A maker of ventilation fans needs a bearing insert to carry the fan shaft in a pressed steel housing. The fans hang in occupied buildings, so noise from the bearing must not pass into the sheet metal. The housings are bolted to thin frames that are rarely true, and the insert has to take up that error while it is being fitted.

The shaft is plain drawn bar, without a shoulder, flat or keyway, and nobody will machine it on site. Fitters have hand tools only. Each fan turns one way for its whole life, but both hands are built and must use the same insert. The air is dusty and at times damp. Nobody will regrease the insert; a worn one is replaced whole.

This is an inexpensive product sold in large numbers, so cost matters a great deal.

| Target or limit | Value |
|---|---|
| Yearly volume | 100,000 |
| Shaft | 25 mm, h6 to h9; insert bore to ISO 9628 |
| Housing | two halves, 52 mm spherical seat (ISO 3228), at least 14 mm wide |
| Radial load | 600 N in normal running, 1,200 N at most |
| Thrust, either way | 300 N at most |
| Speed | 1,500 rpm in normal running, 3,000 rpm at most |
| Rating life (L10) in normal running | at least 30,000 h |
| Mounting error taken up | at least 1.5 degrees |
| Length along the shaft | at most 32 mm |
| Sweep of turning parts outside the housing | at most 46 mm across |
| Mass | at most 200 g |
| Surrounding air | -20 to +60 °C |

The designer's answer:

**What the fan asks of the insert**

Three loads matter: 1,200 N across the shaft, 300 N along it in either direction, and the grip on a smooth bar. The last is the awkward one. An h9 shaft may be 0.052 mm under size and the bore up to 0.018 mm over, so the inner ring can be 0.07 mm loose. Something must take up that play and hold it for years. Rubber must lie in every load path from bearing to housing, or sound will pass round it.

**Sharing 52 mm between steel and rubber**

The seat fixes the outside. A steel ring of 52 mm would fill it and leave no room for rubber. I take the ball set of the light 25 x 47 series instead, which leaves (52 - 47) / 2 = 2.5 mm all round. A 44 mm ring would give the rubber more, but with the same raceway of 42.86 mm its wall would be under 0.6 mm. At 47 mm the wall is 2.07 mm.

The set is ten 6.35 mm balls on a 36.5 mm circle. Its dynamic rating is 1.3 x 59.9 x 10^(2/3) x 6.35^1.8 = 10.1 kN. At 600 N of purely radial load and 1,500 rpm that gives (10.1 / 0.6)³ million turns, or about 53,000 h. Twelve 5 mm balls would rate about 7.2 kN and last about 20,000 h, which is too short.

Ten balls pushed together span 180 degrees between the first and last centres. They go in through the crescent beside a displaced inner ring, with no filling slot, and the outer ring is sprung only slightly to centre the inner. Deep grooves, with a radius of 0.52 of the ball's diameter, take thrust both ways.

Radial play is 0.025 mm. I estimate that the housing's squeeze takes up to 0.005 mm of it. An inner ring 20 K warmer than the outer takes 36.5 x 12e-6 x 20 = 0.009 mm. About 0.011 mm of play remains.

**Rubber that cannot creep out**

The seating ring is NBR of 70 Shore A. Its wall is 2.65 mm as moulded and sits in a 2.5 mm gap, so the bolted housing squeezes it by about 6%. The spherical outside swivels in the seat while the bolts are loose.

Thrust needs more than friction. Bonding the rubber to the steel would mean moulding it on before the balls and seals go in, and it would then cover the place where the seals are fastened. I give the rubber two ribs, about 1 mm deep, that drop into grooves in the outer ring. The housing then shuts them in. The ribs stretch from 44.6 to 47 mm on the way, about 5%, which NBR stands easily.

**One groove, two jobs**

A seal snapped into the outer ring's bore would need another groove in a wall that is only 2.15 mm thick at the neck. The rib grooves are already there, so the seal plates use them too. Each plate has a skirt that slips over a 46 mm bead and is rolled in behind it. The rubber rib fills most of the rest of the groove.

The plate is 0.38 mm DC01, zinc plated, and runs 0.4 mm from the inner ring as a gap seal. Behind it is a lip of NBR, 60 Shore A, 0.3 mm a side tight on the ground land. It flares outward, so dirt presses it shut. At 3,000 rpm the land passes at π x 0.0325 x 50 = 5.1 m/s. With no grease hole, the 1.5 ml fill has to last.

**Gripping a bar nobody will machine**

Set screws through the inner ring would be cheapest. That ring is 3.75 mm thick at its land, which gives an M5 screw three quarters of a diameter of thread, in hardened steel. If the screws slacken, nothing else holds.

I use an eccentric collar. The ring ends in a cam 0.8 mm off centre, and the collar has a recess with the same offset. In line, the shaft slides through both. Turned, the collar shifts sideways until it and the ring press on opposite sides of the shaft.

The gap between cam and recess is 0.83 mm a side. Locking would come at 62 degrees with no play on the shaft, and comes at 71 to 77 degrees with it. The wedge is then about 2.4 degrees, well under the friction angle of 6.8 degrees (for a friction of 0.12), so it holds itself. It works in either direction, which serves both hands of fan.

At 20 N m on the collar and a friction of 0.12, the force is 20 / (0.0155 x 0.16 + 0.0125 x 0.12), or about 5 kN. The ring's own grip along the shaft is then about 600 N. Cam and recess are undercut by 7 degrees, so the collar cannot walk off.

One M5 screw keeps the collar from turning back. It sits on the side of the offset, where its push tightens the wedge whichever way the collar was turned. It is 6 mm long and lies below the surface; an 8 mm one would stand 1 mm proud and could catch a hand or sleeve. About 4 mm of full thread engages, as much as a standard M5 nut gives. A blind hole takes a punch or hook spanner.

One collar is enough. A second at the other end would make the unit 41 mm long, against a limit of 32. A collar filling the 46 mm sweep would add 44 g and exceed the 200 g limit, so it is 39 mm across.

**How 100,000 a year are made**

- Both bearing rings are 100Cr6: forged, annealed, turned, hardened to 60 to 64 HRC and ground, with honed raceways. Grooves, beads and cam are cut while the steel is soft.
- The collar is C45, turned from tube with the recess bored off centre, then drilled, tapped, quenched and tempered to about 30 HRC and blackened.
- Cage halves and seal plates are pressed from DC01 strip, each in one thickness. The two cage halves are alike, and so are the two plates.
- The seating ring is compression moulded and stretched off a loose core. The lips are moulded straight onto primed plates.
- Balls, rivets and the M5 x 6 cup point screw are bought.

**Building from the balls outward**

1. Gauge the raceways and choose balls to give the play.
2. Push the inner ring aside, feed in the balls, centre the ring and space them.
3. Lay a cage half on from each side and set ten rivets.
4. Wash, test for noise and grease.
5. Push on both seals and roll their skirts in.
6. Stretch on the seating ring.
7. Start the screw in the collar and put the collar on the cam.

**Check against the brief**

The model below still lacks the stiffer seating rubber and the rust protection called for under the weak spots. Both hold up its release, as does the buyer's answer on steady thrust.

| Target | Verdict |
|---|---|
| 100,000 a year, low cost | processes suit the volume; not costed, and the price of each piece is still to be worked out |
| Shaft 25 mm, ISO 9628 | met: bore 25 mm, +0.018/0 |
| 52 mm seat | met: 52.1 mm as moulded, about 52.3 stretched on, for a tight fit |
| Radial 1,200 N | met for the balls, with a static rating of 14.5 x 10 x 6.35² = 5.8 kN; the rubber, at 1,200 / (47 x 11) = 2.3 MPa, to be tested |
| Thrust 300 N | missed in a 14 mm seat without friction, at some 220 N; the stiffer rubber is to be tested |
| 3,000 rpm | to be tested for heat |
| Life 30,000 h | met for the steel under radial load: about 53,000 h; missed, at about 19,000 h, if the full thrust acts all the time; grease life to be tested |
| Mounting error 1.5 degrees | the sphere swivels about 2 degrees before bolting; its hold in a 14 mm seat when tilted is to be tested |
| Length 32 mm | met: 28 mm |
| Sweep 46 mm | met: about 39 mm, over the collar |
| Mass 200 g | met: about 160 g |
| -20 to +60 °C | to be tested at full speed |
| No noise into the sheet metal | not shown: rubber lies in every path, but what it lets through is to be measured with the stiffer grade |
| Dusty, damp air | seals to be tested in dust and wet; rust protection missing |

These weak spots remain:

- **Thrust in a narrow seat.** In a 14 mm seat with no friction, I estimate that the ribs hold only some 220 N. The housing must be fitted dry. The seating ring also needs a harder NBR, about 300 / 220 = 1.4 times as stiff, its grade to be found by push-out and noise tests; it will pass more noise and squeeze the outer ring harder. At 1.5 degrees of tilt the rubber's edge also stands about 0.5 mm out of such a seat.
- **Heat.** Seals and grease may drag with 0.07 N m, which is 0.07 x 314 = 22 W at 3,000 rpm, and rubber carries heat away poorly. If the rings then differ by more than the 20 K assumed above, the lips must be made less tight.
- **Continuous full load.** At 1,200 N and 3,000 rpm the rating life falls to about 3,300 h. In normal running, 300 N of constant thrust raises the equivalent load to 0.56 x 600 + 1.7 x 300 = 846 N, which leaves about 19,000 h. The buyer must say whether steady thrust stays within 200 N; the load is then 0.56 x 600 + 1.9 x 200 = 716 N, and the life about 31,000 h.
- **One direction.** Reversing the fan can loosen the collar. The fitting instructions must say to lock it the way the shaft turns.
- **Rust.** The inner ring's exposed ends are bare steel in damp air. They need a coat of oiled phosphate, which isn't in the model yet.

design.py (build123d, millimetres) builds the pieces and their assembly, and ends with product, the parts list, where each made piece names the folder of its shop programs.

FILE: design.py
"""Insert ball bearing with eccentric locking collar and rubber seating ring.
Each piece but the rivet and the set screw is built about Z, with z = 0 in the plane of the balls and +z toward the collar."""
from math import asin, cos, degrees, radians, sin, sqrt, tan

from build123d import *


# Ball set of the light 25 x 47 series
BALL_D, BALLS, PITCH_D = 6.35, 10, 36.5
GROOVE_R = 0.52 * BALL_D
RADIAL_PLAY = 0.025  # group C3, set by gauging the raceways and choosing the balls to suit
INNER_RACE_D = PITCH_D - BALL_D - RADIAL_PLAY / 2
OUTER_RACE_D = PITCH_D + BALL_D + RADIAL_PLAY / 2

# Seating ring, with dished faces
SPHERE_D = 52.1  # as moulded; stretched on, it is 0.3 tight in the 52 mm spherical seat of a 205 pressed housing (ISO 3228)
WIDTH, OPENING_D, OPENING_W, RUBBER_EDGE_R = 14, 46, 12.4, 0.5
STRETCH = 0.2  # its seat is this much smaller than the outer ring
RIB_R = 0.3  # two ribs key into the outer ring's grooves and carry the thrust

# Outer ring, light to leave 2.65 of rubber: a spherical band, and on each side a groove and a bead for the seal plate
OUTER_D, OUTER_W, SHOULDER_D, BAND_W, BAND_CHAMFER = 47, 11, 40.5, 6, 0.2
BEAD_D, BEAD_R, NECK_D, NECK_R, FLANK_ANGLE = 46, 0.5, 44.8, 0.5, 45
BEAD_X, BEAD_Z = BEAD_D / 2 - BEAD_R, OUTER_W / 2 - BEAD_R

# Inner ring
BORE, BORE_PLUS = 25, 0.018  # ISO 9628 insert bore and its plus tolerance, for h6 to h9 shafting
NOSE_Z, NOSE_CHAMFER = 12, 0.5
BACK_Z, BACK_CHAMFER = -7.5, 1  # it stands proud of the back seal, for a hub or shoulder to bear on
LAND_D, LEAD_IN, LEAD_IN_ANGLE = 32.5, 0.8, 30  # the lips run on the land
CAM_D, CAM_L, CAM_OFFSET, UNDERCUT, CAM_R = 30.9, 4, 0.8, 7, 0.5  # offset toward the screw, which so tightens the wedge either way round

# Collar
COLLAR_D, COLLAR_W, COLLAR_BORE = 39, 12, 25.2
COLLAR_EDGE_R, COLLAR_BORE_R, COLLAR_CHAMFER = 0.8, 0.6, 0.3
RECESS_D, RECESS_DEPTH, RECESS_R = 31.7, 3.5, 0.4  # its play on the cam sets the locking angle
ENTRY_L, ENTRY_ANGLE = 0.6, 20  # leads the shaft from the recess into the bore
COLLAR_BACK_Z = NOSE_Z - RECESS_DEPTH
COLLAR_FACE_Z = COLLAR_BACK_Z + COLLAR_W
RECESS_FLOOR_D = RECESS_D + 2 * RECESS_DEPTH * tan(radians(UNDERCUT))
PUNCH_D, PUNCH_DEPTH, PUNCH_ANGLE, DRILL_POINT = 5, 3, 120, 118  # blind hole for a punch or hook spanner

# Set screw, ISO 4029 M5 x 6, which lies below the collar's surface
SCREW_D, SCREW_L, SCREW_PITCH, SCREW_CHAMFER = 5, 6, 0.8, 0.6
SOCKET_AF, SCREW_INSET, COUNTERSINK_D = 2.5, 4.5, 5.6
SOCKET_DEPTH, CUP_D, SCREW_CLEAR = 3, 2.5, 0.05  # as delivered its cup just clears the shaft
SCREW_Z = COLLAR_FACE_Z - SCREW_INSET

# Seals: a dished plate, rolled over the outer ring's bead, with a lip vulcanised behind it
PLATE_T, PLATE_BEND_R = 0.38, 0.95
CROWN_D, CROWN_Z, WALL_ANGLE = 40.5, 6.7, 30
PLATE_HOLE_D = 33.3  # a gap seal ahead of the lip
CURL_R, HEM, SKIRT_PLAY = BEAD_R + PLATE_T / 2, 0.4, 0.1  # before rolling, the skirt is straight and slips over the bead
SKIRT_L = HEM + CURL_R * radians(FLANK_ANGLE)
LIP_D, LIP_Z, LIP_TIP = 31.9, 5.6, 0.3  # 0.3 a side tight on the land
LIP_ROOT_D, LIP_HEEL_Z, LIP_T, LIP_ROOT_R = 35.8, 4.3, 0.9, 0.3  # it flares outward, so it trails at fitting and dirt presses it shut
LIP_KNEE_D, LIP_KNEE_Z, LIP_HEEL_D, LIP_BOND_D, LIP_BOND_T = 33.1, 4.8, 37.5, 40, 0.9
BOND_Z = CROWN_Z - PLATE_T

# Riveted cage
CAGE_T, CAGE_W, CAGE_BEND_R = 0.46, 3, 1.2
POCKET_R = BALL_D / 2 + 0.15
RIVET_D, RIVET_HOLE_D, RIVET_HEAD_D, RIVET_HEAD_H = 1, 1.1, 1.75, 0.6
BALL_PLACES = PolarLocations(PITCH_D / 2, BALLS, start_angle=90).locations
RIVET_PLACES = PolarLocations(PITCH_D / 2, BALLS, start_angle=90 + 180 / BALLS).locations


def flank(x, offset=0):
    """Height, at radius x, of the flank behind the bead, or of a face that lies offset outside it."""
    angle = radians(FLANK_ANGLE)
    return BEAD_Z - (BEAD_R + offset - (x - BEAD_X) * cos(angle)) / sin(angle)


def make_seating_ring():
    sphere, opening, shrink = SPHERE_D / 2, OPENING_D / 2, STRETCH / 2
    edge = sqrt(sphere ** 2 - (WIDTH / 2) ** 2)
    with BuildPart() as ring:
        with BuildSketch(Plane.XZ) as section:
            with BuildLine():
                Polyline((edge, WIDTH / 2), (opening, OPENING_W / 2), (opening, -OPENING_W / 2), (edge, -WIDTH / 2))
                ThreePointArc((edge, -WIDTH / 2), (sphere, 0), (edge, WIDTH / 2))
            make_face()
            fillet(section.vertices().group_by(Axis.X)[-1], RUBBER_EDGE_R)
            Circle(OUTER_D / 2 - shrink, mode=Mode.SUBTRACT)
            RectangleRounded(BEAD_D + 2 * PLATE_T - STRETCH, OUTER_W + 2 * PLATE_T, BEAD_R + PLATE_T, mode=Mode.SUBTRACT)
            root, tip = OUTER_D / 2, NECK_D / 2
            with Locations((-shrink, 0)):
                Polygon((tip, BAND_W / 2), (root, BAND_W / 2), (root, flank(root, PLATE_T)), (tip, flank(tip, PLATE_T)), align=None)
            mirror(about=Plane.XZ)
            fillet(section.vertices().filter_by(lambda v: v.X < tip or abs(abs(v.Y) - BAND_W / 2) < 0.01), RIB_R)
        revolve(axis=Axis.Z)
    return ring.part


def make_outer_ring():
    shoulder, neck = SHOULDER_D / 2, NECK_D / 2
    band = sqrt(OUTER_D ** 2 - BAND_W ** 2) / 2
    with BuildPart() as ring:
        with BuildSketch(Plane.XZ) as section:
            with BuildLine():
                Polyline((OUTER_D / 2, 0), (shoulder, 0), (shoulder, OUTER_W / 2), (BEAD_X, OUTER_W / 2))
                crest = JernArc((BEAD_X, OUTER_W / 2), (1, 0), BEAD_R, -90 - FLANK_ANGLE)
                FilletPolyline(crest @ 1, (neck, flank(neck)), (neck, BAND_W / 2), (band, BAND_W / 2), radius=NECK_R)
                RadiusArc((band, BAND_W / 2), (OUTER_D / 2, 0), OUTER_D / 2)
            make_face()
            chamfer(section.vertices().group_by(Axis.X)[-2], BAND_CHAMFER)
            mirror(about=Plane.XZ)
            with Locations((OUTER_RACE_D / 2 - GROOVE_R, 0)):
                Circle(GROOVE_R, mode=Mode.SUBTRACT)
        revolve(axis=Axis.Z)
    return ring.part


def make_inner_ring():
    shoulder_z, bore = NOSE_Z - CAM_L, BORE / 2
    land, end = LAND_D / 2, LAND_D / 2 - LEAD_IN * tan(radians(LEAD_IN_ANGLE))
    with BuildPart() as ring:
        with BuildSketch(Plane.XZ):
            Polygon((bore, BACK_Z), (end, BACK_Z), (land, BACK_Z + LEAD_IN), (land, shoulder_z - LEAD_IN), (end, shoulder_z),
                    (land, NOSE_Z - CAM_L / 2), (land, NOSE_Z), (bore, NOSE_Z), align=None)
            with Locations((INNER_RACE_D / 2 + GROOVE_R, 0)):
                Circle(GROOVE_R, mode=Mode.SUBTRACT)
        revolve(axis=Axis.Z)
        with BuildSketch(Plane.YZ.shift_origin((0, CAM_OFFSET, 0))) as waste:
            root = CAM_D / 2 - CAM_L * tan(radians(UNDERCUT))
            Polygon((root, shoulder_z), (CAM_D, shoulder_z), (CAM_D, NOSE_Z + 1), (0, NOSE_Z + 1), (0, NOSE_Z), (CAM_D / 2, NOSE_Z), align=None)
            fillet(waste.vertices().filter_by(lambda v: bore < v.X < land), CAM_R)
        revolve(axis=Axis((0, CAM_OFFSET, 0), (0, 0, 1)), mode=Mode.SUBTRACT)
        for side, size in ((0, BACK_CHAMFER), (-1, NOSE_CHAMFER)):
            chamfer(ring.edges().filter_by(GeomType.CIRCLE).filter_by(lambda e: abs(e.radius - bore) < 0.01).sort_by(Axis.Z)[side], size)
    return ring.part


def make_collar():
    with BuildPart() as collar:
        with BuildSketch(Plane.XZ) as section:
            with Locations((COLLAR_BORE / 2, COLLAR_BACK_Z)):
                Rectangle((COLLAR_D - COLLAR_BORE) / 2, COLLAR_W, align=Align.MIN)
            fillet(section.vertices().group_by(Axis.X)[-1].sort_by(Axis.Y)[-1], COLLAR_EDGE_R)
            fillet(section.vertices().group_by(Axis.X)[0].sort_by(Axis.Y)[-1], COLLAR_BORE_R)
            chamfer(section.vertices().group_by(Axis.Y)[0].sort_by(Axis.X)[-1], COLLAR_CHAMFER)
        revolve(axis=Axis.Z)
        with BuildSketch(Plane.YZ.shift_origin((0, CAM_OFFSET, 0))) as recess:
            mouth, step = RECESS_D / 2 + COLLAR_CHAMFER, RECESS_D / 2 + COLLAR_CHAMFER * tan(radians(UNDERCUT))
            Polygon((0, COLLAR_BACK_Z), (mouth, COLLAR_BACK_Z), (step, COLLAR_BACK_Z + COLLAR_CHAMFER), (RECESS_FLOOR_D / 2, NOSE_Z), (0, NOSE_Z), align=None)
            fillet(recess.vertices().sort_by(Axis.X)[-1], RECESS_R)
        revolve(axis=Axis((0, CAM_OFFSET, 0), (0, 0, 1)), mode=Mode.SUBTRACT)
        with Locations((0, 0, NOSE_Z)):
            Cone(COLLAR_BORE / 2 + ENTRY_L * tan(radians(ENTRY_ANGLE)), COLLAR_BORE / 2, ENTRY_L, align=(Align.CENTER, Align.CENTER, Align.MIN), mode=Mode.SUBTRACT)
        with Locations(Location((0, COLLAR_D / 2, SCREW_Z), (-90, 0, 0))):
            CounterSinkHole(SCREW_D / 2, COUNTERSINK_D / 2, COLLAR_D / 2, 90)
        radial = Plane.XY.offset(SCREW_Z).rotated((0, 0, 90 + PUNCH_ANGLE))
        with BuildSketch(radial):
            floor, point = COLLAR_D / 2 - PUNCH_DEPTH, PUNCH_D / 2 / tan(radians(DRILL_POINT / 2))
            Polygon((floor - point, 0), (COLLAR_D, 0), (COLLAR_D, PUNCH_D / 2), (floor, PUNCH_D / 2), align=None)
        revolve(axis=Axis(radial.origin, radial.x_dir), mode=Mode.SUBTRACT)
    return collar.part


def make_seal_plate(rolled=True, hole_d=PLATE_HOLE_D):
    curl_angle, hem, play = (90 + FLANK_ANGLE, HEM, 0) if rolled else (90, SKIRT_L, SKIRT_PLAY / 2)
    z, depth = CROWN_Z - PLATE_T / 2, BOND_Z - OUTER_W / 2
    wall_length = (depth - 2 * PLATE_BEND_R * (1 - cos(radians(WALL_ANGLE)))) / sin(radians(WALL_ANGLE))
    with BuildPart() as plate:
        with BuildSketch(Plane.XZ):
            with BuildLine():
                crown = Line((hole_d / 2, z), (CROWN_D / 2, z))
                bend = JernArc(crown @ 1, crown % 1, PLATE_BEND_R, -WALL_ANGLE)
                wall = PolarLine(bend @ 1, wall_length, -WALL_ANGLE)
                foot = JernArc(wall @ 1, wall % 1, PLATE_BEND_R, WALL_ANGLE)
                flange = Line(foot @ 1, (BEAD_X + play, z - depth))
                curl = JernArc(flange @ 1, flange % 1, CURL_R, -curl_angle)
                PolarLine(curl @ 1, hem, -curl_angle)
            trace(line_width=PLATE_T)
        revolve(axis=Axis.Z)
    return plate.part


def make_seal_lip():
    tip, root, bond = LIP_D / 2, LIP_ROOT_D / 2, LIP_BOND_D / 2
    with BuildPart() as lip:
        with BuildSketch(Plane.XZ) as section:
            Polygon((root, BOND_Z), (root, LIP_HEEL_Z + LIP_T), (tip, LIP_Z + LIP_TIP), (tip, LIP_Z), (LIP_KNEE_D / 2, LIP_KNEE_Z), (root, LIP_HEEL_Z),
                    (LIP_HEEL_D / 2, LIP_HEEL_Z), (bond - LIP_BOND_T / 4, BOND_Z - LIP_BOND_T), (bond, BOND_Z), align=None)
            fillet(section.vertices().sort_by_distance((root, LIP_HEEL_Z + LIP_T))[0], LIP_ROOT_R)
        revolve(axis=Axis.Z)
    return lip.part


def make_cage_half(trimmed=True):
    reach = POCKET_R + CAGE_T + CAGE_BEND_R  # from the ball's centre to the centre of the bend
    foot = sqrt(reach ** 2 - (CAGE_T + CAGE_BEND_R) ** 2)
    wrap = degrees(asin(foot / reach))
    with BuildPart() as pocket:
        with BuildSketch(Plane.XZ):
            with BuildLine():
                dome = JernArc((0, POCKET_R + CAGE_T / 2), (1, 0), POCKET_R + CAGE_T / 2, -wrap)
                JernArc(dome @ 1, dome % 1, CAGE_BEND_R + CAGE_T / 2, wrap)
            trace(line_width=CAGE_T)
        revolve(axis=Axis.Z)
    with BuildPart() as half:
        with BuildSketch():
            Circle(PITCH_D / 2 + 2 * foot)
            with Locations(BALL_PLACES):
                Circle(foot, mode=Mode.SUBTRACT)
        extrude(amount=CAGE_T)
        with Locations(BALL_PLACES):
            add(pocket.part)
        if trimmed:
            Cylinder((PITCH_D + CAGE_W) / 2, 2 * BALL_D, mode=Mode.INTERSECT)
            Hole((PITCH_D - CAGE_W) / 2)
            with Locations(RIVET_PLACES):
                Hole(RIVET_HOLE_D / 2)
    return half.part


def make_ball():
    with BuildPart() as ball:
        Sphere(BALL_D / 2)
    return ball.part


def make_rivet():
    with BuildPart() as rivet:
        with BuildSketch(Plane.XZ):
            with BuildLine():
                Polyline((0, RIVET_HEAD_H), (0, -CAGE_T), (RIVET_D / 2, -CAGE_T), (RIVET_D / 2, 0), (RIVET_HEAD_D / 2, 0))
                TangentArc((0, RIVET_HEAD_H), (RIVET_HEAD_D / 2, 0), tangent=(1, 0))
            make_face()
        revolve(axis=Axis.Z)
        mirror(about=Plane.XY.offset(-CAGE_T))
    return rivet.part


def make_set_screw():
    r, point = SCREW_D / 2, (SCREW_D - CUP_D) / 2
    with BuildPart() as screw:
        with BuildSketch(Plane.XZ):
            Polygon((0, 0), (0, CUP_D / 2 * tan(radians(30)) - SCREW_L), (CUP_D / 2, -SCREW_L), (r, point - SCREW_L), (r, -SCREW_CHAMFER), (r - SCREW_CHAMFER, 0), align=None)
        revolve(axis=Axis.Z)
        with BuildSketch():
            RegularPolygon(SOCKET_AF / 2, 6, major_radius=False)
        extrude(amount=-SOCKET_DEPTH, mode=Mode.SUBTRACT)
    return screw.part


if __name__ == "__main__":
    CENTRE, AXIS = [0, 0, SPHERE_D / 2], [0, -1, 0]
    front = Location(CENTRE, (90, 0, 0))
    back = front * Rot(0, 180, 0)
    plate, lip, cage_half, ball, rivet = make_seal_plate(), make_seal_lip(), make_cage_half(), make_ball(), make_rivet()
    assembly = Compound(children=[
        front * make_seating_ring(),  # Seating ring-1
        front * make_outer_ring(),  # Outer ring-1
        front * make_inner_ring(),  # Inner ring-1
        *[front * place * ball for place in BALL_PLACES],  # Ball
        *[side * cage_half for side in (front, back)],  # Cage half
        *[front * place * Pos(0, 0, CAGE_T) * rivet for place in RIVET_PLACES],  # Rivet
        *[side * plate for side in (front, back)],  # Seal plate
        *[side * lip for side in (front, back)],  # Seal lip
        front * make_collar(),  # Collar-1
        front * Location((0, BORE / 2 + SCREW_CLEAR + SCREW_L, SCREW_Z), (-90, 0, 0)) * make_set_screw(),  # Set screw-1
    ])

    balls, rivets = ([f"{name}-{k + 1}" for k in range(BALLS)] for name in ("Ball", "Rivet"))
    lock_angle = round(2 * degrees(asin((RECESS_FLOOR_D - CAM_D) / 4 / CAM_OFFSET)))  # the recess wedges on the cam
    cage_ratio = (1 - BALL_D / PITCH_D) / 2
    ring_shift = BALL_D - (SHOULDER_D - LAND_D) / 2 + 0.4  # opens the crescent through which the balls go in
    groove_depth = (OUTER_RACE_D - SHOULDER_D) / 2
    ball_turns = [(180 - 360 * k / BALLS) % 360 - 180 for k in range(BALLS)]  # from each pocket to the top
    product = {
        "name": "Insert ball bearing with eccentric collar and rubber seating ring",
        "yearly": 100000,
        "part_of": "ventilation fan",
        "stands": False,
        "mounted": ["Seating ring-1"],  # it swivels some 2 degrees in the fan's housing until that is bolted tight
        "pieces": {
            "Seating ring": {"folder": "seating_ring", "material": "rubber NBR", "finish": "black rubber"},
            "Outer ring": {"folder": "outer_ring", "material": "bearing steel 100Cr6", "finish": "steel"},
            "Inner ring": {"folder": "inner_ring", "material": "bearing steel 100Cr6", "finish": "#dcdde0 ground steel"},
            "Cage half": {"folder": "cage_half", "material": "steel DC01", "finish": "steel"},
            "Seal plate": {"folder": "seal_plate", "material": "steel DC01", "finish": "#bdb48c yellow passivated zinc", "set": True},
            "Seal lip": {"folder": "seal_lip", "material": "rubber NBR", "finish": "black rubber"},
            "Collar": {"folder": "collar", "material": "steel C45", "finish": "blackened steel"},
            "Ball": {"bought": f"BALL {BALL_D}"},  # hardened 100Cr6, grade G10
            "Rivet": {"bought": f"RIVET {RIVET_D}x{2 * CAGE_T}"},  # named by its grip as set; the shank is 2.2 long before upsetting
            "Set screw": {"bought": "ISO4029 M5x6 cup point set screw, 45H", "material": "alloy steel 42CrMo4", "finish": "blackened steel", "grams": 0.6,
                          "threads": [{"male": True, "d": SCREW_D, "pitch": SCREW_PITCH, "from": [0, 0, 0], "to": [0, 0, -SCREW_L]}]},
        },
        "bodies": {"outer": ["Outer ring-1"], "inner": ["Inner ring-1"], "cage": ["Cage half-1", "Cage half-2", *rivets],
                   "collar": ["Collar-1"], "screw": ["Set screw-1"], **{name.lower(): [name] for name in balls}},
        "joins": [["Seating ring-1", "Outer ring-1", "snap"],  # stretched on until its ribs drop into the grooves, where the housing shuts them in
                  *[[f"Seal plate-{k}", "Outer ring-1", "crimp"] for k in (1, 2)],
                  *[[f"Seal lip-{k}", f"Seal plate-{k}", "overmould"] for k in (1, 2)]],
        "joints": [
            {"name": "spin", "type": "hinge", "on": "outer", "moves": "inner", "at": CENTRE, "axis": AXIS},
            {"name": "orbit", "type": "hinge", "on": "outer", "moves": "cage", "at": CENTRE, "axis": AXIS},
            *[{"name": f"{name} rolls", "type": "hinge", "on": "cage", "moves": name.lower(), "at": list((front * place).position), "axis": AXIS}
              for name, place in zip(balls, BALL_PLACES)],
            # The wedge holds only with the fan's shaft in both bores, whose play lets the collar turn some 10 degrees further
            {"name": "lock", "type": "turn-slide", "on": "inner", "moves": "collar", "at": CENTRE, "axis": AXIS, "hosted": True, "comes_out": True,
             "range": {"turn": [-lock_angle, lock_angle], "slide": [0, 2 * RECESS_DEPTH]}, "holds_by": ["Collar-1", "Inner ring-1"]},
            # The screw ends its travel with its cup bitten into the fan's shaft
            {"name": "tighten", "type": "screw", "on": "collar", "moves": "screw", "at": [0, -SCREW_Z, SPHERE_D / 2], "axis": [0, 0, -1],
             "pitch": SCREW_PITCH, "range": [-360 * (COLLAR_D - BORE) / 2 / SCREW_PITCH, 180], "comes_out": True},
        ],
        "stops": [{"joint": "lock.turn", "at": end, "between": ["Collar-1", "Inner ring-1"]} for end in (-lock_angle, lock_angle)],
        "couples": [{"follows": "orbit", "drive": "spin", "ratio": cage_ratio, "between": ["Ball-1", "Outer ring-1"], "friction": True, "planet": True},
                    *[{"follows": f"{name} rolls", "drive": "spin", "ratio": -cage_ratio * OUTER_RACE_D / BALL_D, "between": [name, "Inner ring-1"],
                       "friction": True, "planet": True} for name in balls]],
        "fills": [{"in": "Outer ring-1", "of": "lithium soap grease", "litres": 0.0015}],  # between both rings and the seals
        "order": [
            {"put": ["Outer ring-1"]},
            {"put": ["Inner ring-1"], "from": AXIS, "travel": 25},
            # All the balls go into the crescent first; the outer ring is sprung a little to centre the inner, and then they are spaced
            *[{"put": [name], "turn": {"at": CENTRE, "axis": AXIS, "angle": turn}, "aside": {"Inner ring-1": [0, 0, -ring_shift]},
               "path": [[0, 0, -groove_depth - 0.2], [0, 20, 0]]} for name, turn in sorted(zip(balls, ball_turns), key=lambda pair: -abs(pair[1]))],
            {"put": ["Cage half-1"], "from": AXIS, "travel": 20},
            {"put": ["Cage half-2"], "from": [0, 1, 0], "travel": 20},
            {"put": rivets, "from": AXIS, "travel": 20},  # they go in with one head, and the other is upset in place
            # Each lip is moulded onto its plate, and each plate's skirt is rolled in behind its bead after fitting
            {"group": "front seal", "steps": [{"put": ["Seal plate-1"]}, {"put": ["Seal lip-1"], "from": [0, 1, 0], "travel": 5}]},
            {"put": ["@front seal"], "from": AXIS, "travel": 15},
            {"group": "back seal", "steps": [{"put": ["Seal plate-2"]}, {"put": ["Seal lip-2"], "from": AXIS, "travel": 5}]},
            {"put": ["@back seal"], "from": [0, 1, 0], "travel": 15},
            {"put": ["Seating ring-1"], "from": [0, 1, 0], "travel": 20},
            {"group": "locking collar", "steps": [{"put": ["Collar-1"]}, {"put": ["Set screw-1"], "from": [0, 0, 1], "travel": 10}]},
            {"put": ["@locking collar"], "from": AXIS, "travel": 10},
        ],
        "show": [{"move": {"lock.turn": -lock_angle}, "seconds": 1}, {"move": {"tighten": 180}, "seconds": 1}, {"move": {"spin": -720}, "seconds": 4, "steady": True}],
        "spec": {"size": [SPHERE_D, COLLAR_FACE_Z - BACK_Z, SPHERE_D], "grams": 160,
                 "mates": [["Inner ring-1", "insert bore 25"], ["Seating ring-1", "spherical seat 52"]],
                 "loads": [{"on": "Inner ring-1", "newtons": 1200, "way": [0, 0, -1], "at": CENTRE},
                           {"on": "Inner ring-1", "newtons": 300, "way": AXIS, "at": CENTRE},
                           {"joint": "lock.turn", "newton_metres": 20}, {"joint": "tighten", "newton_metres": 3.5}]},
    }
